Small laboratories, tissue culture rooms and mushroom growers need a clean place for one person to pour plates and transfer cultures on an ordinary table. They need a benchtop clean bench: a cabinet that blows filtered air horizontally over the work toward the user. It protects the sample, not the user, so it is not for hazardous work.

The user sits at it for hours, opens and closes a clear front many times a day, and wipes everything with alcohol. The front must stay wherever the hand leaves it. Speed, light and disinfection must be selectable, but the front should have no buttons to clean around. After work the closed space is disinfected with ultraviolet for 30 minutes, and nobody may be exposed by opening the front. Two people carry the bench to its table. Customers already stock the spare filter, so its size is fixed.

| Item | Target or limit |
|---|---|
| Volume | 1,000 a year |
| Outside, without mains lead | at most 750 wide, 600 deep, 900 mm high |
| Mass | at most 65 kg |
| Work surface above table | at most 80 mm |
| Clear work space | at least 440 wide, 300 deep, 400 mm high |
| Front opening | at least 250 mm high |
| Filter | 470 x 455 x 38 mm, 99.97% at 0.3 micron |
| Mean air speed | 0.25 to 0.45 m/s, two speeds |
| Force to move the front | at most 30 N |
| Force against its end stops | 150 N without damage |
| Load on work surface | 200 N on 100 x 100 mm, sag under 2 mm |
| Ultraviolet | out before the front is open 30 mm |
| Supply | 220 V, 50 Hz, at most 250 W, IEC 60320 C13 lead |
| Factory cost | at most 500 US dollars |

# The design

**Where the fan goes**

The filter sets the scale. It is 470 wide and 455 high, so I make the work space 490 x 490 in section. At 0.45 m/s that takes 0.49 x 0.49 x 0.45 = 0.108 m3/s, or 390 m3/h. A new filter takes about 230 Pa at that flow, the fan's outlet 40, the prefilter and its slots 35 and the perforated rear wall 5: 310 Pa in all. I choose a bought double-inlet blower with a 146 mm wheel, rated 390 m3/h at 380 Pa. That leaves 70 Pa for dust.

Such a blower is about 200 mm in every direction, and this decides the layout. Under the work surface it breaks the 80 mm limit by itself. Behind the filter, even with the work space cut to 300 mm deep, the cabinet comes to about 586 mm with the outlet right against the pleats and no room for the air to spread. So the blower goes on top. It draws room air through a prefilter in the roof, away from the table's dust, and blows down into a plenum behind the filter. The plenum is 94 mm deep and spans the cabinet. The outlet jet has a head of about 0.6 x 8² = 38 Pa; the filter's 230 Pa is much larger and evens the flow.

From front to back I then have 21 mm to the back of the glass, 349 mm of work space, the perforated wall, 17 mm for the air to spread, 38 mm of filter, the plenum and a lipped cover: 530 mm.

**A front that stays put**

A flap hinged at the top would stand out at least 250 mm in front of the user's face. A sliding pane stays out of the way but has to be held. Friction alone will not do: even a 480 x 270 x 5 pane weighs 1.6 kg, so it needs 16 N to hold and 32 N to raise, over the limit before any margin. I also want a taller pane for the view. So the sash is counterweighted.

The pane is 532 x 460 x 5 toughened, UV-blocking glass, and the sash weighs 3.44 kg. On each side a 1.5 mm wire rope runs over a pulley to a steel bar of 31.75 x 270 mm, 1.70 kg with its eye bolt. The two balance 99% and leave 0.4 N. Each bar hangs in a PVC pipe inside an 80 mm hollow pillar; two pillars and the work space make 650 mm, which the width limit allows.

PVC stiles on the pane's edges run in aluminium guides with 0.6 mm of play. Four acetal shoes, each sprung with 3 N, centre the sash and add about 4 x 3 x 0.2 = 2.4 N of friction; the pulleys add about 3 N. Together they hold the sash at any height.

The pane's lower edge rests 66 mm above the table, 6 mm above the worktop. With 460 mm of pane, 280 of stroke, 3 of rubber stop and the header's flange, the cabinet becomes 810 mm high. Rubber blocks in the guides' feet stop the sash below, and four bumpers under the header's flange stop it above, each beside a screw. The header slides out upward; with the pulleys off too, the sash can be lifted out whole.

**Keeping dirty air out**

The filter stands on a shelf, and eight clamps press its 8 mm gasket on a steel seat. Their feet land on the seat, so the gasket stops at a nominal 5.4 mm, 32.5% squeezed, however hard the nuts are turned. The upper two stand 140 mm apart and the other pairs 260, because no shelf or liner stiffens the seat above the filter. The rear cover closes the plenum on 4 mm foam, which standoffs let it squeeze to 2.8 mm. Silicone seals the body's seams after coating.

**Light, ultraviolet and controls**

A 433 MHz remote replaces buttons on the front. The fan runs through a relay's resting contact, so it works without the remote. The ultraviolet relay's coil is fed through a reed switch that closes only while a magnet on the shut pane is beside it. An interlock in the controller alone would depend on its program; here a broken lead or lost magnet also puts the lamp out. The controller starts the lamp and times the 30 minutes. The model shows their board still bare.

**Sheet metal for 1,000 a year**

The cost limit rules out a moulded shell, whose tools would be spread over too few benches, and an all-stainless cabinet. The body is DC01 steel, 1.2 mm thick but for four 3 mm plates over the feet, laser cut, bent on a press brake, spot welded and powder coated. One thickness and one bend radius save set-ups. The corners stay open, and flanges of 20 mm give room for the spot welds. There are about 4.3 m2 of sheet, so 1.5 mm would add some 10 kg and break the mass limit.

Of the sheets, only the worktop is 304 stainless, as it meets spills and tools. It lies on two hat stiffeners, 60 mm wide, with 110 mm between them. The perforated wall is punched on a turret. The clamps, 8,000 a year, are worth a progressive die. Handle, guides and stiles are extrusions cut to length; pulleys, shoes and axles are turned from bar. Blower, filter, glass, lamps, ballasts, inlet, lead, remote and fasteners are bought.

**Order of assembly**

Nuts, studs and standoffs are pressed into the flat-faced sheets first. The body is welded in a jig, coated and sealed. Feet and worktop follow, then the filter from behind with its clamps and the rear cover. The perforated wall tilts in through the front, followed by lamp holders, sash switch and tubes. The guides are screwed in. The sash is built flat on a table and lowered from above; then come pipes, weights, pulleys and header. Blower and electrics go in from the top, and the top cover, prefilter and grille close the bench.

**Check against the brief**

The model that follows doesn't yet have the changes asked for under air speed and ultraviolet; both hold up its release.

- Outside: met, 656 wide over the inlet's switch, 530 deep, 816 high over the thumb screws.
- Mass: estimated at 57.6 kg; to be weighed. Two people must lift it by the base, 20 mm above the table; if that is too low for their fingers, it needs handles.
- Work surface: met, 60 mm above the table.
- Clear work space: met, 480 wide between the silicone fillets, 345 deep to the screw heads and 456 high under the lamp holders.
- Front opening: met, 286 mm.
- Filter: the size fits. H13 alone promises 99.95% at the worst particle size, so the order must ask for 99.97% at 0.3 micron. The seal is to be tested on every bench. I expect 26 to 31% squeeze once seat and clamps give; a stiffer foam, or 0.7 mm of error in filter and clamp, can take it down to about 17%. That is little margin, so the height of the clamps' feet must be settled on the first benches, before their die is made, and each bench gets a leak scan.
- Air speed: missed in part. The rated point gives 0.45 m/s, but with new filters the fast speed will be nearer 0.5 until dust uses up the reserve. An adjustable shutter at the intake must take up the spare 70 Pa and be opened as the filters load; its settings are to be found by measuring the air speed. The slow speed, about 0.3 m/s, or 0.3 x 0.45 / 0.5 = 0.27 behind the shutter, is an estimate to be tested.
- Force to move the front: to be tested, new and worn, as ropes, pulleys and shoes run many times a day. I expect 6 N, and up to 24 N at the start when the fast fan blows on the shut sash.
- 150 N against the stops: to be tested, also with the hand at one end of the handle; it is 37.5 N on each bumper, or 75 N on each rubber block below, if shared evenly.
- Worktop: estimated sag 0.3 mm; to be tested.
- Ultraviolet: to be tested. The switch should open after about 16 mm of lift, so 22 mm above the worktop. The steel liner draws off some of the magnet's field, so pull-in must be tried on the first bench, and stray light measured at the 6 mm gap. A welded relay or a stuck reed switch would still leave the lamp burning over the user's hands, so a second reed switch, with its own magnet and relay, must also break the lamp's supply. That adds some cost and takes room among the electrics.
- Supply: met, 225 W of 250 W (fan 200, lamps 18, the rest 7) at 220 V through a C14 inlet.
- Wiping with alcohol: not shown; paint, silicone and plastics must be tried with it, and under the ultraviolet.
- Cost: not costed; a priced parts list is due before release. Mild steel, one sheet thickness, few special tools and catalogue parts serve it.

Two points stay open. The hollow pillars get only a thin coat inside, and a mushroom grower's damp air can rust them: they need cavity wax or zinc-coated sheet. And without the remote there is no light, change of speed or ultraviolet; the buyer must say whether a spare remote will do or switches on the side are needed.

design.py (build123d, millimetres) builds the pieces and their assembly, and ends with product, the parts list, where each made piece names the folder of its shop programs. Its other words: bodies: what moves as one, the first standing still; joins: how the copies of a body hold; joints: a tree, each at 0 in the pose drawn; holds_by: the pair that keeps a setting, or hand, or load; stops: copies that meet at the end of a range; couples: gears, screws, belts and cables; springs: their two ends; cables: drawn only; order: each copy with the way it comes from, and how far; show: about six seconds of the product at work; beside: lies by the product; in_place: wound, tied or threaded where it sits; carries: the load of its use; yearly: how many are made in a year; spec: the ratings, loads, sizes and flows of such a product; turn: leaves its place by turning; aside: pushed off its place meanwhile. Part 1 of 2:

FILE: design.py
"""Benchtop horizontal laminar flow clean bench with a counterweighted glass sash."""
from collections import namedtuple
from itertools import pairwise
from math import degrees

from build123d import *


# Cabinet
WIDTH, HEIGHT = 650, 810
DEPTH = 530
FOOT_D, FOOT_H, FOOT_X, FOOT_Y = 30, 20, 280, 31
FOOT_BACK, FOOT_WEB = 20, 6  # rear feet from the back, and rubber under the screw's head
PLATE_W, PLATE_D, PLATE_T, PLATE_EDGE = 84, 60, 3.04, 19  # between foot and base
PILLAR, APRON, HEADER_H = 80, 40, 300
CHAMBER_H = 490
T = 1.21  # 18 gauge sheet, bent at a radius of one thickness
BEND = 2 * T
LAP, RIM, RETURN = 20, 25, 8  # flanges: for spot welds, for the rear seal, at edges that hands meet
HEADER_LIP, HEADER_UP, HEADER_WING = 11, 5, 8  # the header's lower channel, and its wings behind the pillars
HEADER_SEAM, WORKTOP_GAP, SEALANT = 0.5, 1.5, 5  # silicone fills the worktop's gap and covers it with a fillet
HALF, INNER = WIDTH / 2, WIDTH / 2 - PILLAR
BODY_H, FLOOR_Z, WORK_Z = HEIGHT - FOOT_H, FOOT_H + T, FOOT_H + APRON
CEILING_Z = WORK_Z + CHAMBER_H
DECK_Z, MID_Z = CEILING_Z + T, WORK_Z + CHAMBER_H / 2
BACK = DEPTH - 12
SEAT_Y, DECK_LAP, TOP_LAP = 382, 10, 75
STIFFENER_W, STIFFENER_YS = 60, (130, 300)

# Air system
DIFFUSER_W, DIFFUSER_H, DIFFUSER_GAP = 486, 484, 12
VENT_D, VENT_PITCH, VENT_COUNT = 3.5, 7, 69
PATCH_W, PATCH_H, PATCH_X, PATCH_Z = 45, 12, 154, 206.5  # about the filter's middle
FILTER_W, FILTER_H, FILTER_D, FILTER_RIM = 470, 455, 38, 15
FILTER_DROP, TAB_H, SHELF_W, SHELF_D = 14, 14, 200, 35  # the drop leaves room for clamps above the filter
FILTER_Z = MID_Z - FILTER_DROP
GASKET, GASKET_SET = 8, 5.4  # filter gasket, free and squeezed
COVER_POST, BLOWER_POST = 4, 8  # standoffs that the screws seat on: they set the foam's squeeze
SEAL, SEAL_SET = 4, COVER_POST - T  # foam under the rear cover
CUSHION, CUSHION_SET = 3, 2.1  # foam under the blower
CLAMP_T, CLAMP_W, CLAMP_REACH, CLAMP_SPREAD = 2.66, 30, 16, 130
CLAMP_TOP_SPREAD = 70  # the upper two stand closer, as no shelf or liner stiffens the seat there
BLOWER_Y, OUTLET_W, OUTLET_D = 464, 198, 68
FLANGE_W, FLANGE_D, FLANGE_T, FLANGE_HOLES, FLANGE_HOLE = 244, 96, 2, (222, 70), 8.5
WHEEL_D, WHEEL_Y, WHEEL_Z = 146, -72, 102  # from the outlet's middle
BOX_OUT = 114  # the terminal box, ahead of the wheel's axis
ISOLATOR_D, ISOLATOR_T, WASHER_T = 15, 3, 1.2
PAD_W, PAD_D, PAD_T, PAD_SET, PAD_Y = 430, 260, 10, 8, 265  # prefilter
SLOT_L, SLOT_W, SLOT_PITCH, SLOT_COUNT = 76, 10, (13, 82), (31, 3)  # the tray's floor, too narrow for a finger
GRILLE_WINDOW, GRILLE_PITCH, GRILLE_COUNT = (76, 76), (82, 82), (5, 3)
GRILLE_W, GRILLE_D, GRILLE_HOLES = 478, 284, 458
COVER_W, COVER_D, COVER_Y = WIDTH - 2, BACK - 2, BACK / 2 - PAD_Y  # top cover, about the intake's middle
REAR_H, REAR_LIP = CEILING_Z + RIM - FOOT_H, 9  # rear cover
COVER_HOLE = 5.2  # M4, with room for the welded body's scatter

# Sash
PANE_W, PANE_H, PANE_T = 532, 460, 5
PANE_Z, BUMPER_H = WORK_Z + 6, 3
BUMPER_XS = (-180, -60, 60, 180)  # upper stops under the header's flange, each beside a screw
STROKE = HEIGHT - T - BUMPER_H - PANE_Z - PANE_H
RAIL_L, RAIL_H, RAIL_T, RAIL_UP = 484, 30, 2, 3
LIP_OUT, LIP_DROP, LIP_T, LIP_DOWN, LIP_SHORT, BEAD = 14, 7, 1.6, 7, 6, 3
REBATE_Y, GUIDE_W, GUIDE_D, GUIDE_WALL, GUIDE_FLOOR, GUIDE_UP, GUIDE_TOP = 27, 17, 37, 2.2, 3, 6, 740
PANE_Y, GUIDE_GAP = REBATE_Y - GUIDE_W / 2, GUIDE_W - 2 * GUIDE_WALL
STILE_L, STILE_W, STILE_LAP, STILE_UP, SIDE_PLAY = 380, 12, 19.5, 12, 1.5  # it has 0.6 of play between the guide's walls
STILE_BACK = INNER + GUIDE_D - GUIDE_FLOOR - SIDE_PLAY - PANE_W / 2
STILE_SLOT, STILE_BED, ROPE_SLOT, ROPE_SLOT_D = 5.3, 1, 2.5, 7
DOWEL_D, DOWEL_HOLE, DOWEL_IN, DOWEL_ZS, PANE_HOLE = 5, 4.9, 13, (50, 290), 6  # pins through stile and glass
POCKET_D, POCKET_L, NIPPLE_Z, SHOE_ZS = 8.2, 9, 350, (20, 320)  # in the stile's back, for the rope's nipple and two shoes
SHOE_D, SHOE_L, SHOE_BORE, SHOE_FLOOR, SHOE_CHAMFER = 8, 8, 5.5, 1.5, 0.5
SPRING_D, SPRING_WIRE, SPRING_COILS, SPRING_FREE = 5, 0.4, 7, 18  # 3 N on each shoe
SPRING_L, SHOE_TRAVEL = POCKET_L + SIDE_PLAY - SHOE_FLOOR, POCKET_L + SIDE_PLAY - SHOE_L
BUFFER_W, BUFFER_T = GUIDE_D - GUIDE_FLOOR - 1, 12
ROPE_D, ROPE_X, ROPE_R, NIPPLE = 1.5, 273, 22.5, 8
PULLEY_D, PULLEY_W, PULLEY_BORE, PULLEY_Z, GROOVE_R = 50, 8, 10, 775, 1.5
PULLEY_Y, END_PLAY = PANE_Y + ROPE_R, 0.2
COLLAR_D, COLLAR_L = 15, ROPE_X - PULLEY_W / 2 - END_PLAY - INNER - 2 * T
JOURNAL_D, JOURNAL_L = PULLEY_BORE - 0.1, PULLEY_W + 2 * END_PLAY
CLIP_D, CLIP_GROOVE, AXLE_BORE, AXLE_POST, AXLE_BOLT = 8, 1.05, 5.5, 22, 65
AXLE_L = PILLAR - AXLE_POST - 2 * T
WEIGHT_D, WEIGHT_L, WEIGHT_TOP = 31.75, 270, 600  # 1.70 kg each with its eye, against a sash of 3.44 kg
WEIGHT_TAP, WEIGHT_DRILL, WEIGHT_Y = 14, 18, PULLEY_Y + ROPE_R
PIPE_D, PIPE_WALL, PIPE_L, BRACKET_W, BRACKET_ZS = 40, 2, 700, 56, (120, 660)  # each weight runs in a pipe

# Electrics
Lamp = namedtuple("Lamp", "d length pins y")
LIGHT, UV = Lamp(16, 288, 4.75, 125), Lamp(26, 331.5, 12.7, 180)  # T5 with G5 caps, T8 with G13 caps
PIN_D, PIN_L, DETENT = 2.4, 7, 0.4
LAMP_DROP, HOLDER_T, HOLDER_SCREW, TAIL_W, TAIL_D, TAIL_H = 20, 12, 18, 8, 14, 8
BALLAST_L, BALLAST_W, BALLAST_H, BALLAST_HOLES, LUG_T = 130, 36, 24, 150, 1.5
BOARD_W, BOARD_D, BOARD_T, BOARD_X, BOARD_Y, BOARD_UP = 130, 80, 1.6, 115, 258, 10
BOARD_HOLES = [(x, y) for x in (-60, 0, 60) for y in (-35, 35)]
TERMINALS, TERMINAL_Y, TERMINAL_PITCH = dict(light=-50, uv=-32, fan=9, mains=36), -32, 7.5
COAX_AT, SENSE_AT, SENSE_PITCH = (-33, 35), (-48, 35), 2.5
SENSOR_L, SENSOR_Y, SENSOR_Z, SENSOR_HOLES, MAGNET_X = 28, 44, 520, [(-8, 9), (8, 9)], -237
MAGNET_D, MAGNET_T = 12, 3  # the steel liner under the sash switch draws off much of its field
INLET_Y, INLET_Z, INLET_W, INLET_H, INLET_HOLES = 345, 90, 27, 47, 40
LIVE_PIN, NEUTRAL_PIN, EARTH_PIN = (-7, -5), (7, -5), (0, -1)
GROMMET_Y, GROMMET_Z, GROMMET_HOLE = 215, 600, 14
TOOTHED_T, STUD_FLANGE = 0.5, 0.8

SIDES = (-1, 1)
UP, DOWN, REAR, FRONT, RIGHT, LEFT = (0, 0, 1), (0, 0, -1), (0, 1, 0), (0, -1, 0), (1, 0, 0), (-1, 0, 0)
ON_BASE = (Align.CENTER, Align.CENTER, Align.MIN)
HANGING = (Align.CENTER, Align.CENTER, Align.MAX)


def spot(x, y, z, normal=UP, toward=None):
    return Plane((x, y, z), x_dir=toward, z_dir=normal).location


# Where each sheet's own origin lies in the cabinet
AT = {
    "Base-1": Pos(0, 0, FOOT_H), "Filter seat-1": Pos(0, SEAT_Y, FLOOR_Z),
    "Left wall-1": Pos(-HALF, 0, FOOT_H), "Right wall-1": Pos(HALF, 0, FOOT_H),
    "Left liner-1": Pos(-INNER, 0, FLOOR_Z), "Right liner-1": Pos(INNER, 0, FLOOR_Z),
    "Ceiling-1": Pos(0, REBATE_Y, CEILING_Z), "Fan deck-1": Pos(0, SEAT_Y + DECK_LAP, CEILING_Z),
    "Header-1": Pos(0, 0, HEIGHT - HEADER_H), "Top cover-1": Pos(0, PAD_Y, HEIGHT),
    "Rear cover-1": spot(0, BACK + SEAL_SET, (FOOT_H + CEILING_Z + RIM) / 2, REAR, RIGHT),
}

# Fastening points, each on its sheet with z toward the screw's head or the nut; but for feet and diffuser
FEET = [spot(s * FOOT_X, y, FOOT_H, DOWN, inward) for s in SIDES for y, inward in ((FOOT_Y, REAR), (BACK - FOOT_BACK, FRONT))]
REAR_LOW, REAR_HIGH = ([spot(x, BACK, z, REAR) for x in (-230, 0, 230)] for z in (FOOT_H + RIM / 2, CEILING_Z + RIM / 2))
REAR_SIDE = {s: [spot(s * (HALF - RIM / 2), BACK, FOOT_H + z, REAR) for z in (70, 280, 490)] for s in SIDES}
REAR_SCREWS = REAR_LOW + REAR_HIGH + REAR_SIDE[-1] + REAR_SIDE[1]
TOP_SIDE = {s: [spot(s * (HALF - LAP / 2), y, HEIGHT) for y in (88, 288, 488)] for s in SIDES}
TOP_FRONT, TOP_REAR = [spot(x, REBATE_Y + LAP / 2, HEIGHT) for x in BUMPER_XS], [spot(s * 160, BACK - LAP / 2, HEIGHT) for s in SIDES]
TOP_SCREWS = TOP_SIDE[-1] + TOP_SIDE[1] + TOP_FRONT + TOP_REAR
HEADER_SCREWS = [at * Pos(0, 0, -T) for at in TOP_FRONT]  # the cover's front screws also clamp the header's flange on the bulkhead
GRILLE_SCREWS = [spot(s * GRILLE_HOLES / 2, PAD_Y, HEIGHT + T) for s in SIDES]
GUIDE_HOLES = (60, 367, 680)  # below, between and above the shoes' tracks
GUIDE_SCREWS = {s: [spot(s * (INNER + GUIDE_D), PANE_Y, FLOOR_Z + z, (-s, 0, 0)) for z in GUIDE_HOLES] for s in SIDES}
AXLES = [spot(s * (INNER + T), PULLEY_Y, PULLEY_Z, (s, 0, 0), toward) for s, toward in zip(SIDES, (UP, REAR))]
AXLE_POSTS = {s: [spot(s * (HALF - T), PULLEY_Y, PULLEY_Z, (-s, 0, 0))] for s in SIDES}
TRAY_STUDS = [Pos(0, PAD_Y, HEIGHT) * at * Rot(180, 0, 0) for at in GridLocations(PAD_W - 100, PAD_D + LAP + 2 * BEND, 2, 2)]
CLAMPS = [spot(s * (FILTER_W / 2 + CLAMP_REACH), SEAT_Y + T, FILTER_Z + k * CLAMP_SPREAD, REAR, (-s, 0, 0)) for s in SIDES for k in SIDES]
CLAMPS += [spot(s * spread, SEAT_Y + T, FILTER_Z + k * (FILTER_H / 2 + CLAMP_REACH), REAR, (0, 0, -k))
           for k, spread in ((1, CLAMP_TOP_SPREAD), (-1, CLAMP_SPREAD)) for s in SIDES]
PATCHES = [(s * PATCH_X, k * PATCH_Z - FILTER_DROP) for s in SIDES for k in SIDES]
DIFFUSER_SCREWS = [spot(x, SEAT_Y, MID_Z + z, FRONT) for x, z in PATCHES]
BLOWER_SCREWS = [Pos(0, BLOWER_Y, DECK_Z) * at for at in GridLocations(*FLANGE_HOLES, 2, 2)]
BOARD_SCREWS = [spot(BOARD_X + x, BOARD_Y + y, DECK_Z) for x, y in BOARD_HOLES]
BALLAST_STUDS = [spot(s * BALLAST_HOLES / 2, lamp.y, DECK_Z) for lamp in (LIGHT, UV) for s in SIDES]
CAPACITOR, ANTENNA = spot(-60, 270, DECK_Z), spot(-210, 250, DECK_Z)
CEILING_EARTHS = [spot(210, y, DECK_Z) for y in (260, 295, 150)]  # one each for inlet, blower and top cover
COVER_EARTH, BASE_EARTH, WELD_STUD = spot(231, 130, HEIGHT, DOWN, REAR), spot(160, 215, FLOOR_Z), spot(60, 215, WORK_Z - T, DOWN, RIGHT)
EARTHS = [*CEILING_EARTHS, COVER_EARTH, BASE_EARTH, WELD_STUD * Pos(0, 0, STUD_FLANGE)]
HOLDERS = [spot(s * (lamp.length / 2 + 0.5), lamp.y, CEILING_Z, DOWN, (s, 0, 0)) for lamp in (LIGHT, UV) for s in SIDES]
HOLDER_SCREWS = [at * Pos(HOLDER_SCREW, 0) for at in HOLDERS]
INLET = spot(HALF, INLET_Y, INLET_Z, RIGHT, REAR)
INLET_SCREWS = [INLET * Pos(s * INLET_HOLES / 2, 0) for s in SIDES]
GROMMET, SENSOR_GROMMET = spot(INNER + T / 2, GROMMET_Y, GROMMET_Z, RIGHT), spot(-220, 85, CEILING_Z + T / 2)
SENSOR = spot(-INNER, SENSOR_Y, SENSOR_Z, RIGHT, REAR)
SENSOR_SCREWS = [SENSOR * Pos(at) for at in SENSOR_HOLES]

# Self-clinching hardware: the hole that each kind takes, and the sheet that it is pressed into
POST_D = 7.1  # M4 and M5 standoffs
SHANK = {"Clinch nut M3": 4.2, "Clinch nut M4": 5.4, "Clinch nut M6": 8.7, "Stud M4": 4, "Stud M5": 5, "Board standoff": 4.2,
         "Diffuser standoff": POST_D, "Cover standoff": POST_D, "Blower standoff": POST_D, "Axle standoff": POST_D}
PRESSED = [
    ("Base-1", "Clinch nut M6", FEET), ("Base-1", "Cover standoff", REAR_LOW), ("Base-1", "Stud M4", [BASE_EARTH]),
    ("Filter seat-1", "Stud M5", CLAMPS), ("Filter seat-1", "Diffuser standoff", DIFFUSER_SCREWS),
    ("Left liner-1", "Clinch nut M3", GUIDE_SCREWS[-1] + SENSOR_SCREWS), ("Right liner-1", "Clinch nut M3", GUIDE_SCREWS[1]),
    ("Ceiling-1", "Clinch nut M3", HOLDER_SCREWS), ("Ceiling-1", "Clinch nut M4", HEADER_SCREWS),
    ("Ceiling-1", "Stud M4", [*BALLAST_STUDS, CAPACITOR, *CEILING_EARTHS]), ("Ceiling-1", "Board standoff", BOARD_SCREWS),
    ("Fan deck-1", "Cover standoff", REAR_HIGH), ("Fan deck-1", "Clinch nut M4", TOP_REAR), ("Fan deck-1", "Blower standoff", BLOWER_SCREWS),
    *[(wall, kind, spots[s]) for wall, s in zip(("Left wall-1", "Right wall-1"), SIDES)
      for kind, spots in (("Cover standoff", REAR_SIDE), ("Clinch nut M4", TOP_SIDE), ("Axle standoff", AXLE_POSTS))],
    ("Right wall-1", "Clinch nut M3", INLET_SCREWS), ("Top cover-1", "Stud M4", [*TRAY_STUDS, COVER_EARTH]),
    ("Top cover-1", "Clinch nut M4", GRILLE_SCREWS),
]


def fold(plane, points, start, end, t=T):
    """Extrudes a strip with square bends. Its metal lies to the left of the points."""
    corners = [Vector(p) for p in points]
    left = [(b - a).normalized().rotate(Axis.Z, 90) * t for a, b in pairwise(corners)]
    shifts = [left[0], *(a + b for a, b in pairwise(left)), left[-1]]
    along = Vector(*map(abs, plane.z_dir))
    with BuildSketch(Plane(along * start, plane.x_dir, plane.z_dir)) as section:
        with BuildLine():
            FilletPolyline([p + shift / 2 for p, shift in zip(corners, shifts)], radius=1.5 * t)
        trace(line_width=t)
    extrude(section.sketch, amount=end - start, dir=along)


def on(sheet, spots):
    """Points of the cabinet, in a sheet's own coordinates."""
    return [AT[sheet].inverse() * at for at in spots]


def pierce(sheet, spots, d):
    with Locations(on(sheet, spots)):
        Cylinder(d / 2, 10, mode=Mode.SUBTRACT)


def pierce_for_hardware(sheet):
    for name, kind, spots in PRESSED:
        if name == sheet:
            pierce(sheet, spots, SHANK[kind])


# Welded body

def make_wall(side):
    sheet = "Right wall-1" if side > 0 else "Left wall-1"
    with BuildPart() as wall:
        fold(Plane.XY, [(-PILLAR / 2, 0), (0, 0), (0, BACK), (-RIM, BACK)], 0, BODY_H - BEND)
        fold(Plane.XY, [(-PILLAR, RETURN), (-PILLAR, 0), (-BEND, 0)], 0, BODY_H)
        fold(Plane.XZ, [(0, BODY_H - LAP), (0, BODY_H), (-LAP, BODY_H)], BEND, BACK - BEND)
        if side < 0:
            mirror(about=Plane.YZ, mode=Mode.REPLACE)
        else:
            with Locations(on(sheet, [INLET])):  # cut-out for the mains inlet
                Box(INLET_W + 0.5, INLET_H + 0.5, 8, mode=Mode.SUBTRACT)
        pierce_for_hardware(sheet)
    return wall.part


def make_left_wall():
    return make_wall(-1)


def make_right_wall():
    return make_wall(1)


def make_liner(side):
    sheet = "Right liner-1" if side > 0 else "Left liner-1"
    front = REBATE_Y + BEND
    with BuildPart() as liner:
        fold(Plane.XY, [(LAP, SEAT_Y), (0, SEAT_Y), (0, front)], BEND, HEIGHT - FLOOR_Z)
        fold(Plane.XZ, [(0, LAP), (0, 0), (LAP, 0)], front, SEAT_Y - BEND)
        rebate = [(0, front + LAP), (0, REBATE_Y), (GUIDE_D, REBATE_Y), (GUIDE_D, REBATE_Y - GUIDE_W)]
        fold(Plane.XY, rebate, GUIDE_UP, GUIDE_TOP - FLOOR_Z)  # takes the sash guide
        with Locations((LAP, SEAT_Y, HEIGHT - FLOOR_Z - BEND)):  # shuts the hollow wall off from the fan
            Box(PILLAR - T - LAP, T, HEIGHT - CEILING_Z + LAP, align=(Align.MIN, Align.MAX, Align.MAX))
        if side < 0:
            mirror(about=Plane.YZ, mode=Mode.REPLACE)
        else:
            pierce(sheet, [GROMMET], GROMMET_HOLE)
        pierce(sheet, AXLES, 6)
        pierce_for_hardware(sheet)
    return liner.part


def make_left_liner():
    return make_liner(-1)


def make_right_liner():
    return make_liner(1)


def make_base():
    x, front = HALF - T, REBATE_Y - GUIDE_W
    with BuildPart() as base:
        fold(Plane.XZ, [(-x, LAP), (-x, 0), (x, 0), (x, LAP)], front + BEND, BACK - BEND)
        fold(Plane.YZ, [(BACK - LAP, 0), (BACK, 0), (BACK, RIM)], RIM - HALF, HALF - RIM)
        fold(Plane.YZ, [(front, APRON - T), (front, 0), (front + LAP, 0)], 2 - INNER, INNER - 2)  # carries the worktop's front
        pierce_for_hardware("Base-1")
    return base.part


def make_foot_plate():  # leads a foot's load into the walls
    with BuildPart() as plate:
        with BuildSketch():
            with Locations((PLATE_D / 2 - PLATE_EDGE, 0)):
                RectangleRounded(PLATE_D, PLATE_W, 3)
        extrude(amount=PLATE_T)
        Hole(7 / 2)
    return plate.part


def make_stiffener():
    y, h = STIFFENER_W / 2, APRON - 2 * T
    with BuildPart() as stiffener:
        hat = [(-y - LAP, 0), (T - y, 0), (T - y, h - T), (y - T, h - T), (y - T, 0), (y + LAP, 0)]
        fold(Plane.YZ, hat, 2 - INNER, INNER - 2)
    return stiffener.part


def make_filter_seat():
    x, h, opening = HALF - T, CEILING_Z - FLOOR_Z, FILTER_H - 2 * FILTER_RIM
    with BuildPart() as seat:
        fold(Plane.YZ, [(RIM, h), (0, h), (0, 0), (LAP, 0)], BEND - x, x - BEND)
        fold(Plane.XY, [(-x, LAP), (-x, 0), (x, 0), (x, LAP)], LAP, h - BEND)
        with BuildSketch(Plane.XZ):
            with Locations((0, FILTER_Z - FLOOR_Z)):
                RectangleRounded(FILTER_W - 2 * FILTER_RIM, opening, 3)
                with GridLocations(2 * PATCH_X, opening, 2, 2):  # tabs carry the diffuser, inside the gasket's unbroken land
                    RectangleRounded(PATCH_W, 2 * TAB_H, 3, mode=Mode.SUBTRACT)
        extrude(amount=-T, mode=Mode.SUBTRACT)
        pierce_for_hardware("Filter seat-1")
    return seat.part


def make_filter_shelf():  # the filter stands on it, square with the seat's opening
    with BuildPart() as shelf:
        fold(Plane.YZ, [(SHELF_D, 0), (0, 0), (0, -LAP)], -SHELF_W / 2, SHELF_W / 2)
    return shelf.part


def make_pipe_bracket():
    x = INNER + T - ROPE_X
    with BuildPart() as bracket:
        fold(Plane.XZ, [(BRACKET_W / 2, 0), (x, 0), (x, -LAP)], -BRACKET_W / 2, BRACKET_W / 2)
        Hole((PIPE_D + 0.6) / 2)
    return bracket.part


def make_ceiling():
    h, length = HEIGHT - T - CEILING_Z, SEAT_Y - REBATE_Y
    with BuildPart() as ceiling:
        fold(Plane.YZ, [(0, LAP), (0, 0), (length + DECK_LAP, 0)], BEND - INNER, INNER - BEND)
        fold(Plane.YZ, [(TOP_LAP, h), (0, h), (0, BEND)], -INNER, INNER)  # bulkhead behind the sash
        fold(Plane.XZ, [(-INNER, LAP), (-INNER, 0), (INNER, 0), (INNER, LAP)], BEND, length)
        with Locations(on("Ceiling-1", [at * Pos(HOLDER_T / 2, 0) for at in HOLDERS])):
            Box(TAIL_W + 0.4, TAIL_D + 0.4, 8, mode=Mode.SUBTRACT)
        pierce("Ceiling-1", [ANTENNA], 6.6)
        pierce("Ceiling-1", [SENSOR_GROMMET], GROMMET_HOLE)
        pierce_for_hardware("Ceiling-1")
    return ceiling.part

def make_fan_deck():
    x, y, h = HALF - T, BACK - SEAT_Y - DECK_LAP, HEIGHT - CEILING_Z
    with BuildPart() as deck:
        fold(Plane.XZ, [(-x, LAP), (-x, 0), (x, 0), (x, LAP)], 0, y - BEND)
        fold(Plane.YZ, [(0, 0), (y, 0), (y, h), (y - LAP, h)], RIM - HALF, HALF - RIM)
        with Locations(on("Fan deck-1", [Pos(0, BLOWER_Y, DECK_Z)])):
            Box(OUTLET_W, OUTLET_D, 8, mode=Mode.SUBTRACT)
        pierce_for_hardware("Fan deck-1")
    return deck.part


# Header, worktop, covers and air system

def make_header():
    x, y = INNER - HEADER_SEAM, (RETURN + REBATE_Y - GUIDE_W - T) / 2
    with BuildPart() as header:
        fold(Plane.YZ, [(REBATE_Y + LAP, HEADER_H), (0, HEADER_H), (0, 0), (HEADER_LIP, 0), (HEADER_LIP, HEADER_UP)], BEND - x, x - BEND)
        fold(Plane.XY, [(-x - HEADER_WING, y), (-x, y), (-x, 0), (x, 0), (x, y), (x + HEADER_WING, y)], BEND, HEADER_H - BEND)
        pierce("Header-1", TOP_FRONT, COVER_HOLE)
    return header.part


def make_worktop():
    y, x = SEAT_Y - WORKTOP_GAP, INNER - WORKTOP_GAP
    with BuildPart() as worktop:
        fold(Plane.YZ, [(y, -LAP), (y, 0), (0, 0), (0, -APRON), (RETURN, -APRON)], -x, x)
    return worktop.part


def make_sealant():  # white silicone round the worktop and down the apron's ends
    with BuildPart() as sealant:
        with BuildSketch(Plane.XZ.offset(-BEND)):
            with BuildLine():
                corner = Polyline((INNER - SEALANT, 0), (INNER, 0), (INNER, SEALANT))
                RadiusArc(corner @ 1, corner @ 0, 2 * SEALANT)
            make_face()
        extrude(amount=SEAT_Y - BEND, dir=REAR)
        with Locations((INNER, 0, 0)):
            Box(WORKTOP_GAP, SEAT_Y, T, align=(Align.MAX, Align.MIN, Align.MAX))
            Box(WORKTOP_GAP, RETURN, APRON, align=(Align.MAX, Align.MIN, Align.MAX))
        mirror(about=Plane.YZ)
        with Locations((0, SEAT_Y, 0)):
            Box(2 * INNER, WORKTOP_GAP, 2 * BEND, align=(Align.CENTER, Align.MAX, Align.MAX))
    return sealant.part


def vent_centres():
    """Staggered columns of holes, left out at the four screw patches."""
    centres = []
    for column in range(VENT_COUNT):
        rows = VENT_COUNT - column % 2
        centres += [((column - (VENT_COUNT - 1) / 2) * VENT_PITCH, (row - (rows - 1) / 2) * VENT_PITCH) for row in range(rows)]
    return [(x, y) for x, y in centres if all(abs(x - u) > PATCH_W / 2 or abs(y - v) > PATCH_H / 2 for u, v in PATCHES)]


def make_diffuser():
    with BuildSketch() as blank:
        Rectangle(DIFFUSER_W, DIFFUSER_H)
    vents = [Wire.make_circle(VENT_D / 2, Plane(at)) for at in vent_centres()]
    screw_holes = [Wire.make_circle(4.5 / 2, Plane(at)) for at in PATCHES]
    with BuildPart() as diffuser:
        extrude(Face(blank.wire(), vents + screw_holes), amount=T, clean=False)
    return diffuser.part


def make_top_cover():  # the prefilter lifts out through its window
    with BuildPart() as cover:
        with BuildSketch():
            with Locations((0, COVER_Y)):
                RectangleRounded(COVER_W, COVER_D, 3)
            RectangleRounded(PAD_W + 2, PAD_D + 2, 5, mode=Mode.SUBTRACT)
        extrude(amount=T)
        pierce("Top cover-1", TOP_SCREWS, COVER_HOLE)
        pierce_for_hardware("Top cover-1")
    return cover.part


def make_grille():  # two thumb screws hold it on the prefilter
    with BuildPart() as grille:
        with BuildSketch():
            RectangleRounded(GRILLE_W, GRILLE_D, 8)
            with GridLocations(*GRILLE_PITCH, *GRILLE_COUNT):
                RectangleRounded(*GRILLE_WINDOW, 5, mode=Mode.SUBTRACT)
        extrude(amount=T)
        pierce("Top cover-1", GRILLE_SCREWS, 4.5)
    return grille.part


def make_prefilter_tray():  # stays under the cover, and keeps fingers from fan and mains while the pad is out
    x, y, z = PAD_W / 2 + BEND, PAD_D / 2 + BEND, -PAD_SET - T
    with BuildPart() as tray:
        hat = [(y + LAP, 0), (y - T, 0), (y - T, -PAD_SET), (T - y, -PAD_SET), (T - y, 0), (-y - LAP, 0)]
        fold(Plane.YZ, hat, -PAD_W / 2, PAD_W / 2)
        fold(Plane.XZ, [(-x, -1), (-x, z), (x, z), (x, -1)], -PAD_D / 2, PAD_D / 2)
        with BuildSketch():
            with GridLocations(*SLOT_PITCH, *SLOT_COUNT):
                SlotOverall(SLOT_L, SLOT_W, rotation=90)
        extrude(amount=z, mode=Mode.SUBTRACT)
        pierce("Top cover-1", TRAY_STUDS, 4.5)
    return tray.part


def make_prefilter():  # G4 polyester felt
    with BuildPart() as pad:
        with BuildSketch():
            RectangleRounded(PAD_W, PAD_D, 5)
        extrude(amount=PAD_T)
    return pad.part


def make_rear_cover():  # its lips keep it flat on the seal between the screws
    x, y = HALF, REAR_H / 2
    with BuildPart() as cover:
        fold(Plane.XZ, [(-x, REAR_LIP), (-x, 0), (x, 0), (x, REAR_LIP)], BEND - y, y - BEND)
        fold(Plane.YZ, [(-y, REAR_LIP), (-y, 0), (y, 0), (y, REAR_LIP)], BEND - x, x - BEND)
        pierce("Rear cover-1", REAR_SCREWS, COVER_HOLE)
    return cover.part


def make_rear_seal():  # drawn at its free thickness, about the middle of its gap
    with BuildPart() as seal:
        with BuildSketch(Plane.XY.offset(-(SEAL + SEAL_SET) / 2)):
            Rectangle(WIDTH - 5, REAR_H - 5)
            offset(amount=-20, mode=Mode.SUBTRACT)
        extrude(amount=SEAL)
        pierce("Rear cover-1", REAR_SCREWS, 8)
    return seal.part


def make_hepa_filter():
    w, h = FILTER_W - 2 * FILTER_RIM, FILTER_H - 2 * FILTER_RIM
    with BuildPart() as hepa:
        with BuildSketch():
            Rectangle(FILTER_W, FILTER_H)
            Rectangle(w, h, mode=Mode.SUBTRACT)
        extrude(amount=FILTER_D)
        with Locations((0, 0, FILTER_D / 2)), GridLocations(w / 44, 0, 44, 1):
            Box(w / 44 - 3, h, FILTER_D - 6)
    return hepa.part


def make_filter_gasket():
    with BuildPart() as gasket:
        with BuildSketch():
            Rectangle(FILTER_W, FILTER_H)
            offset(amount=-FILTER_RIM, mode=Mode.SUBTRACT)
        extrude(amount=GASKET)
    return gasket.part


def make_filter_clamp():  # its foot lands on the seat and limits the squeeze; the filter's frame keeps it from turning
    x, h = CLAMP_REACH - 2, GASKET_SET + FILTER_D
    with BuildPart() as clamp:
        fold(Plane.XZ, [(-10, 0), (x, 0), (x, h), (CLAMP_REACH + FILTER_RIM - 2, h)], -CLAMP_W / 2, CLAMP_W / 2, CLAMP_T)
        Hole(5.5 / 2)
    return clamp.part


def make_blower_gasket():
    with BuildPart() as gasket:
        with BuildSketch():
            RectangleRounded(FLANGE_W, FLANGE_D, 3)
            RectangleRounded(OUTLET_W, OUTLET_D, 1, mode=Mode.SUBTRACT)
            with GridLocations(*FLANGE_HOLES, 2, 2):
                Circle(FLANGE_HOLE / 2, mode=Mode.SUBTRACT)
        extrude(amount=CUSHION)
    return gasket.part


def make_isolator():
    return make_ring(ISOLATOR_D, 7.5, ISOLATOR_T)


def make_blower_scroll():
    def polar(radius, angle):
        return Vector(WHEEL_Y, WHEEL_Z) + Vector(radius, 0).rotate(Axis.Z, angle)

    y = OUTLET_D / 2 + 1
    with BuildSketch(Plane.YZ) as volute:
        with BuildLine():
            curl = Spline([polar(y - WHEEL_Y - k * 4.5, k * 45) for k in range(7)], tangents=[(0, 1), (1, 0.1)])
            Polyline(curl @ 1, (-y, 26), (-y, 0), (y, 0), curl @ 0)
        make_face()
    with BuildPart() as scroll:
        extrude(volute.sketch, amount=OUTLET_W / 2 + 1, both=True)
        extrude(offset(volute.sketch, -1, mode=Mode.PRIVATE), amount=OUTLET_W / 2, both=True, mode=Mode.SUBTRACT)
        Box(FLANGE_W, FLANGE_D, FLANGE_T, align=ON_BASE)
        Box(OUTLET_W, OUTLET_D, 2 * FLANGE_T, mode=Mode.SUBTRACT)
        with GridLocations(*FLANGE_HOLES, 2, 2):
            Hole(FLANGE_HOLE / 2, 2 * FLANGE_T)
        with Locations(spot(0, WHEEL_Y, WHEEL_Z, RIGHT, UP)):
            Cylinder(62, FLANGE_W, mode=Mode.SUBTRACT)  # inlets
            Cylinder(6, OUTLET_W + 4)  # stator shaft
            with Locations([(0, 0, s * (OUTLET_W / 2 + 2)) for s in SIDES]):
                Box(142, 16, 2)  # motor brackets
                with GridLocations(10, 0, 12, 1):
                    Box(2, 132, 2)  # finger guards
        with Locations((0, WHEEL_Y - BOX_OUT, WHEEL_Z)):
            Box(60, 30, 44, align=(Align.CENTER, Align.MIN, Align.CENTER))  # terminal box
    return scroll.part


def make_blower_wheel():
    length, r = OUTLET_W - 16, WHEEL_D / 2
    with BuildPart() as wheel:
        Cylinder(36, 70)  # external rotor
        Cylinder(r, 2)
        with BuildSketch([Plane.XY.offset(s * length / 2) for s in SIDES]):
            Circle(r)
            Circle(r - 12, mode=Mode.SUBTRACT)
        extrude(amount=1, both=True)
        with PolarLocations(r - 6, 24):
            Box(11, 1, length, rotation=(0, 0, 35))
        Hole(6.1)
    return wheel.part


# Sash

def make_pane():
    with BuildPart() as pane:
        Box(PANE_W, PANE_T, PANE_H, align=ON_BASE)
        with Locations([spot(s * (PANE_W / 2 - DOWEL_IN), 0, STILE_UP + z, FRONT) for s in SIDES for z in DOWEL_ZS]):
            Hole(PANE_HOLE / 2)  # drilled before toughening
    return pane.part


def rail_section():
    """The extrusion: x up the pane, y away from it."""
    top, out = RAIL_H - LIP_DOWN, RAIL_T + LIP_OUT
    with BuildSketch() as section:
        Rectangle(RAIL_H, RAIL_T, align=Align.MIN)
        with Locations((RAIL_H - BEAD, 0)):
            Rectangle(BEAD, BEAD, align=Align.MIN)
        with BuildLine():
            x, y = top - LIP_T / 2, out - LIP_T / 2
            FilletPolyline((x, 0), (x, y), (top - LIP_DROP, y), radius=5)
        trace(line_width=LIP_T)
        bead = section.vertices().filter_by_position(Axis.Y, BEAD - 0.1, BEAD + 0.1)
        tip = section.vertices().group_by(Axis.X)[1]
        fillet(bead + tip, 0.6)
    return section.sketch


def make_pull_rail():
    with BuildPart() as rail:
        with BuildSketch(Plane.YZ):
            add(rail_section())
        extrude(amount=RAIL_L / 2, both=True)
        with Locations([(s * RAIL_L / 2, 0, RAIL_T) for s in SIDES]):  # the lip stops short of each end
            Box(2 * LIP_SHORT, RAIL_H - BEAD, LIP_OUT, align=(Align.CENTER, Align.MIN, Align.MIN), mode=Mode.SUBTRACT)
    return rail.part


def make_stile():  # bedded on the pane's edge in silicone and pinned through the glass; the rope lies in its back
    with BuildPart() as stile:
        with BuildSketch():
            with Locations(((STILE_BACK - STILE_LAP) / 2, 0)):
                RectangleRounded(STILE_BACK + STILE_LAP, STILE_W, 1)
            with Locations((STILE_BED, 0)):
                Rectangle(STILE_LAP + STILE_BED, STILE_SLOT, align=(Align.MAX, Align.CENTER), mode=Mode.SUBTRACT)
            with Locations((STILE_BACK, 0)):
                SlotOverall(2 * ROPE_SLOT_D, ROPE_SLOT, mode=Mode.SUBTRACT)
        extrude(amount=STILE_L)
        with Locations([spot(STILE_BACK, 0, z, RIGHT) for z in (*SHOE_ZS, NIPPLE_Z)]):
            Hole(POCKET_D / 2, POCKET_L)
        with Locations([spot(-DOWEL_IN, 0, z, FRONT) for z in DOWEL_ZS]):
            Hole(DOWEL_HOLE / 2)
    return stile.part


def make_dowel():
    with BuildPart() as dowel:
        Cylinder(DOWEL_D / 2, STILE_W)
        chamfer(dowel.edges().filter_by(GeomType.CIRCLE), 0.5)
    return dowel.part


def make_shoe():  # sprung against the guide's floor: four of them centre the sash and hold it at any height
    with BuildPart() as shoe:
        Cylinder(SHOE_D / 2, SHOE_L, align=ON_BASE)
        chamfer(shoe.edges().group_by(Axis.Z)[0], SHOE_CHAMFER)
        with Locations((0, 0, SHOE_L)):
            Hole(SHOE_BORE / 2, SHOE_L - SHOE_FLOOR)
    return shoe.part


def make_shoe_spring():
    return make_ring(SPRING_D, SPRING_D - 2 * SPRING_WIRE, SPRING_L)


def make_rope_stop():  # barrel nipple on the rope's end, hooked into the stile
    with BuildPart() as stop:
        Cylinder(NIPPLE / 2, NIPPLE, rotation=(0, 90, 0))
        Hole(ROPE_D / 2)
    return stop.part


def make_guide():
    with BuildPart() as guide:
        with BuildSketch(Plane.XY.offset(GUIDE_UP)) as section:
            Rectangle(GUIDE_D, GUIDE_W, align=(Align.MIN, Align.CENTER))
            fillet(section.vertices().group_by(Axis.X)[-1], 1.5)
            Rectangle(GUIDE_D - GUIDE_FLOOR, GUIDE_GAP, align=(Align.MIN, Align.CENTER), mode=Mode.SUBTRACT)
            fillet(section.vertices().filter_by(lambda v: v.X < GUIDE_D - GUIDE_FLOOR + 0.1), 0.5)
        extrude(amount=GUIDE_TOP - FLOOR_Z - GUIDE_UP)
        with Locations([spot(GUIDE_D - GUIDE_FLOOR, 0, z, LEFT) for z in GUIDE_HOLES]):
            CounterSinkHole(3.4 / 2, 6.9 / 2, GUIDE_D, 90)
    return guide.part


def make_buffer():  # 80 Shore A, set in silicone: it plugs the guide's foot against spills, and the pane lands on it
    with BuildPart() as buffer:
        with BuildSketch():
            RectangleRounded(BUFFER_W, PANE_Z - FLOOR_Z, 1, align=(Align.CENTER, Align.MIN))
        extrude(amount=BUFFER_T)
    return buffer.part


def make_pulley():
    groove = ROPE_R - ROPE_D / 2 + GROOVE_R
    with BuildPart() as pulley:
        with BuildSketch(Plane.XZ):
            with Locations((PULLEY_BORE / 2, 0)):
                Rectangle((PULLEY_D - PULLEY_BORE) / 2, PULLEY_W, align=(Align.MIN, Align.CENTER))
            with Locations((groove + 2, 0)):
                SlotCenterToCenter(4, 2 * GROOVE_R, mode=Mode.SUBTRACT)
        revolve(axis=Axis.Z)
    return pulley.part


def make_axle():  # its bolt clamps it between the liner and the outer wall
    with BuildPart() as axle:
        Cylinder(COLLAR_D / 2, COLLAR_L, align=ON_BASE)
        Cylinder(JOURNAL_D / 2, AXLE_L, align=ON_BASE)
        chamfer(axle.edges().group_by(Axis.Z)[-1], 0.5)
        with BuildSketch(Plane.XY.offset(COLLAR_L + JOURNAL_L)):  # groove for a DIN 6799 clip, size 8
            Circle(JOURNAL_D)
            Circle(CLIP_D / 2, mode=Mode.SUBTRACT)
        extrude(amount=CLIP_GROOVE, mode=Mode.SUBTRACT)
        Hole(AXLE_BORE / 2)
    return axle.part


def make_rope_guard():  # above and behind the pulley, closer to its rim than the rope is thick
    x = PULLEY_D / 2 + 0.8 + T
    with BuildPart() as guard:
        for plane in (Plane.XZ, Plane.YZ):
            fold(plane, [(-LAP / 2, 0), (x, 0), (x, T + COLLAR_L + JOURNAL_L)], -LAP / 2, LAP / 2)
        Hole(5.5 / 2)
    return guard.part


def make_weight():
    with BuildPart() as weight:
        Cylinder(WEIGHT_D / 2, WEIGHT_L, align=HANGING)
        Hole(6 / 2, WEIGHT_TAP)  # M6
        Hole(5 / 2, WEIGHT_DRILL)
    return weight.part


def make_weight_pipe():
    return make_ring(PIPE_D, PIPE_D - 2 * PIPE_WALL, PIPE_L)


def make_eye_bolt():
    with BuildPart() as bolt:
        Cylinder(3, 11, align=HANGING)
        Cylinder(8.5, 6, align=ON_BASE)
        with Locations((0, 0, 15)):
            Torus(11, 3, rotation=(90, 0, 0))
    return bolt.part


# Electrics and loose parts

def make_relay_board():
    with BuildPart() as board:
        with BuildSketch():
            Rectangle(BOARD_W, BOARD_D)
            with Locations(BOARD_HOLES):
                Circle(3.2 / 2, mode=Mode.SUBTRACT)
        extrude(amount=BOARD_T)
    return board.part


def make_tube(lamp):
    with BuildPart() as tube:
        Cylinder(lamp.d / 2, lamp.length)
        with GridLocations(lamp.pins, 0, 2, 1):
            Cylinder(PIN_D / 2, lamp.length + 2 * PIN_L)
    return tube.part


def make_holder(lamp):  # the pins go up the slot; a quarter turn clicks them into seats in the springy contacts
    track = (lamp.pins + PIN_D) / 2 - DETENT
    with BuildPart() as holder:
        with BuildSketch(Plane.YZ):
            Rectangle(lamp.d + 2, LAMP_DROP, align=(Align.CENTER, Align.MIN))
            with Locations((0, LAMP_DROP)):
                Circle(lamp.d / 2 + 1)
        extrude(amount=HOLDER_T)
        with BuildSketch(Plane.YZ):
            with Locations((0, LAMP_DROP)):
                Circle(track + 2)
                Circle(track + 1, mode=Mode.SUBTRACT)
                Circle(track)
                Rectangle(PIN_D + 0.4, lamp.d, align=(Align.CENTER, Align.MIN))
                with GridLocations(lamp.pins, 0, 2, 1):
                    Circle(PIN_D / 2)
        extrude(amount=PIN_L + 2, mode=Mode.SUBTRACT)
        Box(HOLDER_SCREW + 5, lamp.d + 2, 3, align=(Align.MIN, Align.CENTER, Align.MIN))
        with Locations((HOLDER_T / 2, 0)):
            Box(TAIL_W, TAIL_D, TAIL_H, align=HANGING)  # terminals, above the ceiling
        with Locations((HOLDER_SCREW, 0)):
            Hole(3.4 / 2)
    return holder.part


def make_ballast():
    with BuildPart() as ballast:
        Box(BALLAST_L, BALLAST_W, BALLAST_H, align=ON_BASE)
        Box(BALLAST_HOLES + 14, BALLAST_W, LUG_T, align=ON_BASE)
        with GridLocations(BALLAST_HOLES, 0, 2, 1):
            Hole(4.5 / 2)
    return ballast.part


def make_capacitor():
    with BuildPart() as capacitor:
        Box(18, 12, LUG_T, align=ON_BASE)
        with Locations((-32, 0)):
            Box(47, 22, 32, align=ON_BASE)
        Hole(4.5 / 2)
    return capacitor.part


def make_earth_lug():
    with BuildPart() as lug:
        Cylinder(4.5, LUG_T, align=ON_BASE)
        with Locations((8, 0)):
            Box(12, 4, LUG_T, align=ON_BASE)
        with Locations((13, 0)):
            Box(8, 8, 4, align=ON_BASE)
        Hole(4.3 / 2)
    return lug.part


def make_antenna():
    with BuildPart() as antenna:
        Cylinder(5, 30, align=HANGING)
        fillet(antenna.edges().group_by(Axis.Z)[0], 3)
        Cylinder(3, 9, align=ON_BASE)
    return antenna.part


def make_inlet():  # IEC 60320 C14 mouth; the live passes a 5 x 20 fuse and the lit mains switch on its way to the tab
    with BuildPart() as inlet:
        with BuildSketch():
            RectangleRounded(INLET_HOLES + 10, INLET_H + 6, 5)
        extrude(amount=3)
        Box(INLET_W, INLET_H, 22, align=HANGING)
        with BuildSketch(Plane.XY.offset(3)) as mouth:
            with Locations((0, -3)):
                Rectangle(24, 16)
            chamfer(mouth.vertices().group_by(Axis.Y)[-1], 4.5)
        extrude(amount=-17, mode=Mode.SUBTRACT)
        for at, length in ((LIVE_PIN, 27), (NEUTRAL_PIN, 27), (EARTH_PIN, 30)):  # pins with their tabs; earth makes first
            with Locations((*at, -29)):
                Box(2, 4, length, align=ON_BASE)
        with Locations((0, -18, 3)):
            Box(24, 8, 2)  # fuse drawer
        with Locations((0, 15, 2.5)):
            Box(17, 11, 4, rotation=(0, 10, 0))  # rocker
        with GridLocations(INLET_HOLES, 0, 2, 1):
            Hole(3.4 / 2)
    return inlet.part


def make_sash_switch():  # the pane's magnet closes it only while the sash is shut
    with BuildPart() as switch:
        Box(SENSOR_L, 8, 6, align=ON_BASE)
        Box(SENSOR_L, 14, 3, align=(Align.CENTER, Align.MIN, Align.MIN))
        with Locations(SENSOR_HOLES):
            Hole(3.4 / 2)
    return switch.part


def make_grommet():
    with BuildPart() as grommet:
        Cylinder(GROMMET_HOLE / 2, T)
        with Locations((0, 0, -T / 2)):
            Cylinder(GROMMET_HOLE / 2 + 2, 2, align=HANGING)
        with Locations((0, 0, T / 2)):  # tapered lip, pushed through the sheet
            Cone(GROMMET_HOLE / 2 + 0.8, GROMMET_HOLE / 2 - 0.5, 3, align=ON_BASE)
        Hole(4.5)
    return grommet.part

def make_plug():
    with BuildPart() as plug:
        with BuildSketch() as face:
            Trapezoid(38, 34, 70)
            fillet(face.vertices(), 7)
        extrude(amount=22)
        fillet(plug.edges().group_by(Axis.Z)[0], 3)
        with Locations(spot(0, -16, 9, FRONT)):
            Cone(6.5, 4.5, 20, align=ON_BASE)
        with Locations((0, 0, 22)):
            with PolarLocations(7.9, 2, 210, 240):
                Box(6.4, 1.5, 18, align=ON_BASE)
            with Locations((0, 10.3)):
                Box(1.5, 6.4, 21, align=ON_BASE)  # earth
    return plug.part


def make_connector():  # IEC 60320 C13
    with BuildPart() as connector:
        with BuildSketch(Plane.XZ):
            RectangleRounded(28, 22, 5, align=(Align.CENTER, Align.MIN))
        extrude(amount=28)
        with BuildSketch(Plane.XZ) as nose:
            with Locations((0, 11)):
                Rectangle(23, 15.5)
            chamfer(nose.vertices().group_by(Axis.Y)[-1], 4.5)
        extrude(amount=-18)
        with Locations((-7, 18, 9), (7, 18, 9), (0, 18, 13)):
            Box(2.4, 30, 4.6, mode=Mode.SUBTRACT)
        with Locations(spot(0, -28, 11, FRONT)):
            Cone(6.5, 4.5, 14, align=ON_BASE)
    return connector.part


def make_remote():
    with BuildPart() as remote:
        with BuildSketch():
            RectangleRounded(38, 64, 10)
        extrude(amount=12)
        fillet(remote.edges().filter_by(Axis.Z, reverse=True), 2)
        with Locations((0, 8, 12)), GridLocations(15, 15, 2, 2):
            Cylinder(5, 2)
    return remote.part


# Standard parts

def make_foot():
    h = FOOT_H - PLATE_T
    with BuildPart() as foot:
        Cone(FOOT_D / 2, FOOT_D / 2 - 2, h, align=ON_BASE)
        fillet(foot.edges().filter_by(GeomType.CIRCLE).sort_by(Axis.Z)[-1], 4)
        with Locations((0, 0, h)):
            CounterBoreHole(6.6 / 2, 7, h - FOOT_WEB)
    return foot.part


def make_bumper():
    with BuildPart() as bumper:
        Cone(4.2, 5, BUMPER_H, align=HANGING)
    return bumper.part


def make_ring(outside, bore, height):
    with BuildPart() as ring:
        Cylinder(outside / 2, height, align=ON_BASE)
        Hole(bore / 2)
    return ring.part


def make_screw(d, length, head=None):
    head_d, head_h = head or {3: (5.6, 2.4), 4: (8, 3.1), 5: (9.5, 3.7), 6: (12, 4.6)}[d]
    with BuildPart() as screw:
        Cylinder(head_d / 2, head_h, align=ON_BASE)
        fillet(screw.edges().group_by(Axis.Z)[-1], 0.55 * head_h)
        Cylinder(d / 2, length, align=HANGING)
        with Locations((0, 0, head_h)), PolarLocations(0, 2, angular_range=180):
            Box(d, d / 5, head_h, mode=Mode.SUBTRACT)
    return screw.part


def make_countersunk_screw():
    with BuildPart() as screw:
        Cone(1.5, 3.36, 1.86, align=HANGING)
        Cylinder(1.5, 8, align=HANGING)
        with BuildSketch():
            RegularPolygon(1, 6, major_radius=False)
        extrude(amount=-1.1, mode=Mode.SUBTRACT)
    return screw.part


def make_thumb_screw():
    with BuildPart() as screw:
        Cylinder(16 / 2, 3.5, align=ON_BASE)
        chamfer(screw.edges().group_by(Axis.Z)[-1], 0.4)
        Cylinder(4 / 2, 8, align=HANGING)
    return screw.part


def make_magnet():
    with BuildPart() as magnet:
        Cylinder(MAGNET_D / 2, MAGNET_T, align=ON_BASE)
    return magnet.part


def make_axle_bolt():
    with BuildPart() as bolt:
        Cylinder(8.5 / 2, 5, align=ON_BASE)
        Cylinder(5 / 2, AXLE_BOLT, align=HANGING)
        with BuildSketch(Plane.XY.offset(5)):
            RegularPolygon(2, 6, major_radius=False)
        extrude(amount=-2.5, mode=Mode.SUBTRACT)
    return bolt.part


def make_nut(d, flats, height, insert=0):
    with BuildPart() as nut:
        with BuildSketch():
            RegularPolygon(flats / 2, 6, major_radius=False)
        extrude(amount=height)
        Cylinder(flats / 2 - 0.25, height + insert, align=ON_BASE)
        Hole(d / 2)
    return nut.part


def make_clinch_nut(d, outside, height):
    with BuildPart() as nut:
        Cylinder(outside / 2, height, align=ON_BASE)
        Cylinder(SHANK[f"Clinch nut M{d}"] / 2, 0.9, align=HANGING)
        Hole(d / 2)
    return nut.part


def make_stud(d):
    with BuildPart() as stud:
        Cylinder(d / 2, 12, align=ON_BASE)
    return stud.part


def make_weld_stud():
    with BuildPart() as stud:
        Cylinder(5.5 / 2, STUD_FLANGE, align=ON_BASE)
        Cylinder(4 / 2, 10, align=ON_BASE)
    return stud.part


def make_clip():
    with BuildPart() as clip:
        with BuildSketch():
            Circle(CLIP_D)
            Circle(CLIP_D / 2, mode=Mode.SUBTRACT)
            Rectangle(CLIP_D, 7, align=(Align.MIN, Align.CENTER), mode=Mode.SUBTRACT)
        extrude(amount=1)
    return clip.part


def pressed(kind):
    """Places of one kind of hardware: on the sheet's far face, nuts pointing away from it."""
    turn = Rot(180, 0, 0) if "nut" in kind else Rot()
    return [at * Pos(0, 0, -T) * turn for _, k, spots in PRESSED if k == kind for at in spots]


def lifted(spots, height, piece):
    return [at * Pos(0, 0, height) * piece for at in spots]


BLOWER = Pos(0, BLOWER_Y, DECK_Z + CUSHION_SET)
BOARD = Pos(BOARD_X, BOARD_Y, CEILING_Z + BOARD_UP)
PLUG, CONNECTOR = Pos(19, 244, WORK_Z) * Rot(0, 0, 10), Pos(-30, 230, WORK_Z) * Rot(0, 0, 60)
STILE_Z, LAMP_Z = PANE_Z + STILE_UP, CEILING_Z - LAMP_DROP
HANDED = [Rot(0, 0, 180), Rot()]  # turns a piece of the right side to the left, or leaves it
SHAFTS = [Pos(s * ROPE_X, WEIGHT_Y) * turn for s, turn in zip(SIDES, HANDED)]
SASH_SIDES = [Pos(0, PANE_Y) * turn for turn in HANDED]
STILES = [side * Pos(PANE_W / 2, 0, STILE_Z) for side in SASH_SIDES]
SHOES = [at * spot(STILE_BACK + SIDE_PLAY, 0, z, LEFT) for at in STILES for z in SHOE_ZS]

if __name__ == "__main__":
    m3, m4, lock_nut, toothed = make_screw(3, 8), make_screw(4, 8), make_nut(4, 7, 3.2, 1.8), make_ring(8, 4.3, TOOTHED_T)
    stiffener, bracket, guide, dowel, pulley = make_stiffener(), make_pipe_bracket(), make_guide(), make_dowel(), make_pulley()
    assembly = Compound(children=[
        AT["Base-1"] * make_base(),  # Base-1
        *[Pos(0, y, FLOOR_Z) * stiffener for y in STIFFENER_YS],  # Stiffener
        AT["Filter seat-1"] * make_filter_seat(),  # Filter seat-1
        Pos(0, SEAT_Y + T, FILTER_Z - FILTER_H / 2) * make_filter_shelf(),  # Filter shelf-1
        AT["Left liner-1"] * make_left_liner(),  # Left liner-1
        AT["Right liner-1"] * make_right_liner(),  # Right liner-1
        *[at * Pos(0, 0, z) * bracket for at in SHAFTS for z in BRACKET_ZS],  # Pipe bracket
        AT["Ceiling-1"] * make_ceiling(),  # Ceiling-1
        AT["Fan deck-1"] * make_fan_deck(),  # Fan deck-1
        AT["Left wall-1"] * make_left_wall(),  # Left wall-1
        AT["Right wall-1"] * make_right_wall(),  # Right wall-1
        AT["Header-1"] * make_header(),  # Header-1
        *lifted(pressed("Clinch nut M3"), 0, make_clinch_nut(3, 6.3, 1.5)),  # Clinch nut M3
        *lifted(pressed("Clinch nut M4"), 0, make_clinch_nut(4, 7.9, 2)),  # Clinch nut M4
        *lifted(pressed("Clinch nut M6"), 0, make_clinch_nut(6, 11, 4)),  # Clinch nut M6
        *lifted(pressed("Stud M4"), 0, make_stud(4)),  # Stud M4
        *lifted(pressed("Stud M5"), 0, make_stud(5)),  # Stud M5
        *lifted(pressed("Board standoff"), 0, make_ring(4.2, 3, BOARD_UP)),  # Board standoff
        *lifted(pressed("Diffuser standoff"), 0, make_ring(POST_D, 4, DIFFUSER_GAP)),  # Diffuser standoff
        *lifted(pressed("Cover standoff"), 0, make_ring(POST_D, 4, COVER_POST)),  # Cover standoff
        *lifted(pressed("Blower standoff"), 0, make_ring(POST_D, 5, BLOWER_POST)),  # Blower standoff
        *lifted(pressed("Axle standoff"), 0, make_ring(POST_D, 5, AXLE_POST)),  # Axle standoff
        *lifted(FEET, 0, make_foot_plate()),  # Foot plate
        *lifted(FEET, PLATE_T, make_foot()),  # Foot
        *lifted(FEET, PLATE_T + FOOT_WEB, make_screw(6, 16)),  # Foot screw
        Pos(0, 0, WORK_Z) * make_worktop(),  # Worktop-1
        Pos(0, 0, WORK_Z) * make_sealant(),  # Sealant-1
        WELD_STUD * make_weld_stud(),  # Weld stud-1
        *[side * Pos(INNER, 0, FLOOR_Z) * guide for side in SASH_SIDES],  # Guide
        *lifted(GUIDE_SCREWS[-1] + GUIDE_SCREWS[1], GUIDE_FLOOR - 0.09, make_countersunk_screw()),  # Guide screw
        *lifted([spot(s * (INNER + (GUIDE_D - GUIDE_FLOOR) / 2), PANE_Y + GUIDE_GAP / 2, FLOOR_Z, FRONT, RIGHT) for s in SIDES], 0, make_buffer()),  # Buffer
        Pos(0, PANE_Y, PANE_Z) * make_pane(),  # Pane-1
        *lifted(STILES, 0, make_stile()),  # Stile
        *[at * spot(-DOWEL_IN, 0, z, FRONT) * dowel for at in STILES for z in DOWEL_ZS],  # Dowel
        *lifted([Pos(s * ROPE_X, PANE_Y, STILE_Z) for s in SIDES], NIPPLE_Z, make_rope_stop()),  # Rope stop
        *lifted(SHOES, 0, make_shoe()),  # Shoe
        *lifted(SHOES, SHOE_FLOOR, make_shoe_spring()),  # Shoe spring
        spot(MAGNET_X, PANE_Y + PANE_T / 2, SENSOR_Z, REAR) * make_magnet(),  # Magnet-1
        spot(0, PANE_Y - PANE_T / 2, PANE_Z + RAIL_UP, FRONT, RIGHT) * make_pull_rail(),  # Pull rail-1
        *lifted(SHAFTS, FLOOR_Z + T, make_weight_pipe()),  # Weight pipe
        *lifted(SHAFTS, WEIGHT_TOP, make_weight()),  # Weight
        *lifted(SHAFTS, WEIGHT_TOP, make_eye_bolt()),  # Eye bolt
        *lifted(AXLES, 0, make_rope_guard()),  # Rope guard
        *lifted(AXLES, T, make_axle()),  # Axle
        *lifted(AXLES, T + COLLAR_L + JOURNAL_L / 2, pulley),  # Pulley
        *lifted(AXLES, T + COLLAR_L + JOURNAL_L, make_clip()),  # Clip
        *lifted([at * Rot(180, 0, 0) for at in AXLES], T, make_axle_bolt()),  # Axle bolt
        Pos(0, BLOWER_Y, DECK_Z) * make_blower_gasket(),  # Blower gasket-1
        BLOWER * make_blower_scroll(),  # Blower scroll-1
        BLOWER * spot(0, WHEEL_Y, WHEEL_Z, RIGHT) * make_blower_wheel(),  # Blower wheel-1
        *lifted(BLOWER_SCREWS, CUSHION_SET + FLANGE_T, make_isolator()),  # Isolator
        *lifted(BLOWER_SCREWS, BLOWER_POST - T, make_ring(ISOLATOR_D, 5.3, WASHER_T)),  # Washer
        *lifted(BLOWER_SCREWS, BLOWER_POST - T + WASHER_T, make_screw(5, 8)),  # Blower screw
        BOARD * make_relay_board(),  # Relay board-1
        *lifted(BOARD_SCREWS, BOARD_UP - T + BOARD_T, m3),  # Board screw
        Pos(0, LIGHT.y, DECK_Z) * make_ballast(),  # Light ballast-1
        Pos(0, UV.y, DECK_Z) * make_ballast(),  # UV ballast-1
        CAPACITOR * make_capacitor(),  # Capacitor-1
        *lifted(BALLAST_STUDS + [CAPACITOR], LUG_T, lock_nut),  # Lock nut
        *lifted(EARTHS, 0, make_earth_lug()),  # Earth lug
        *lifted(EARTHS, LUG_T, toothed),  # Earth washer
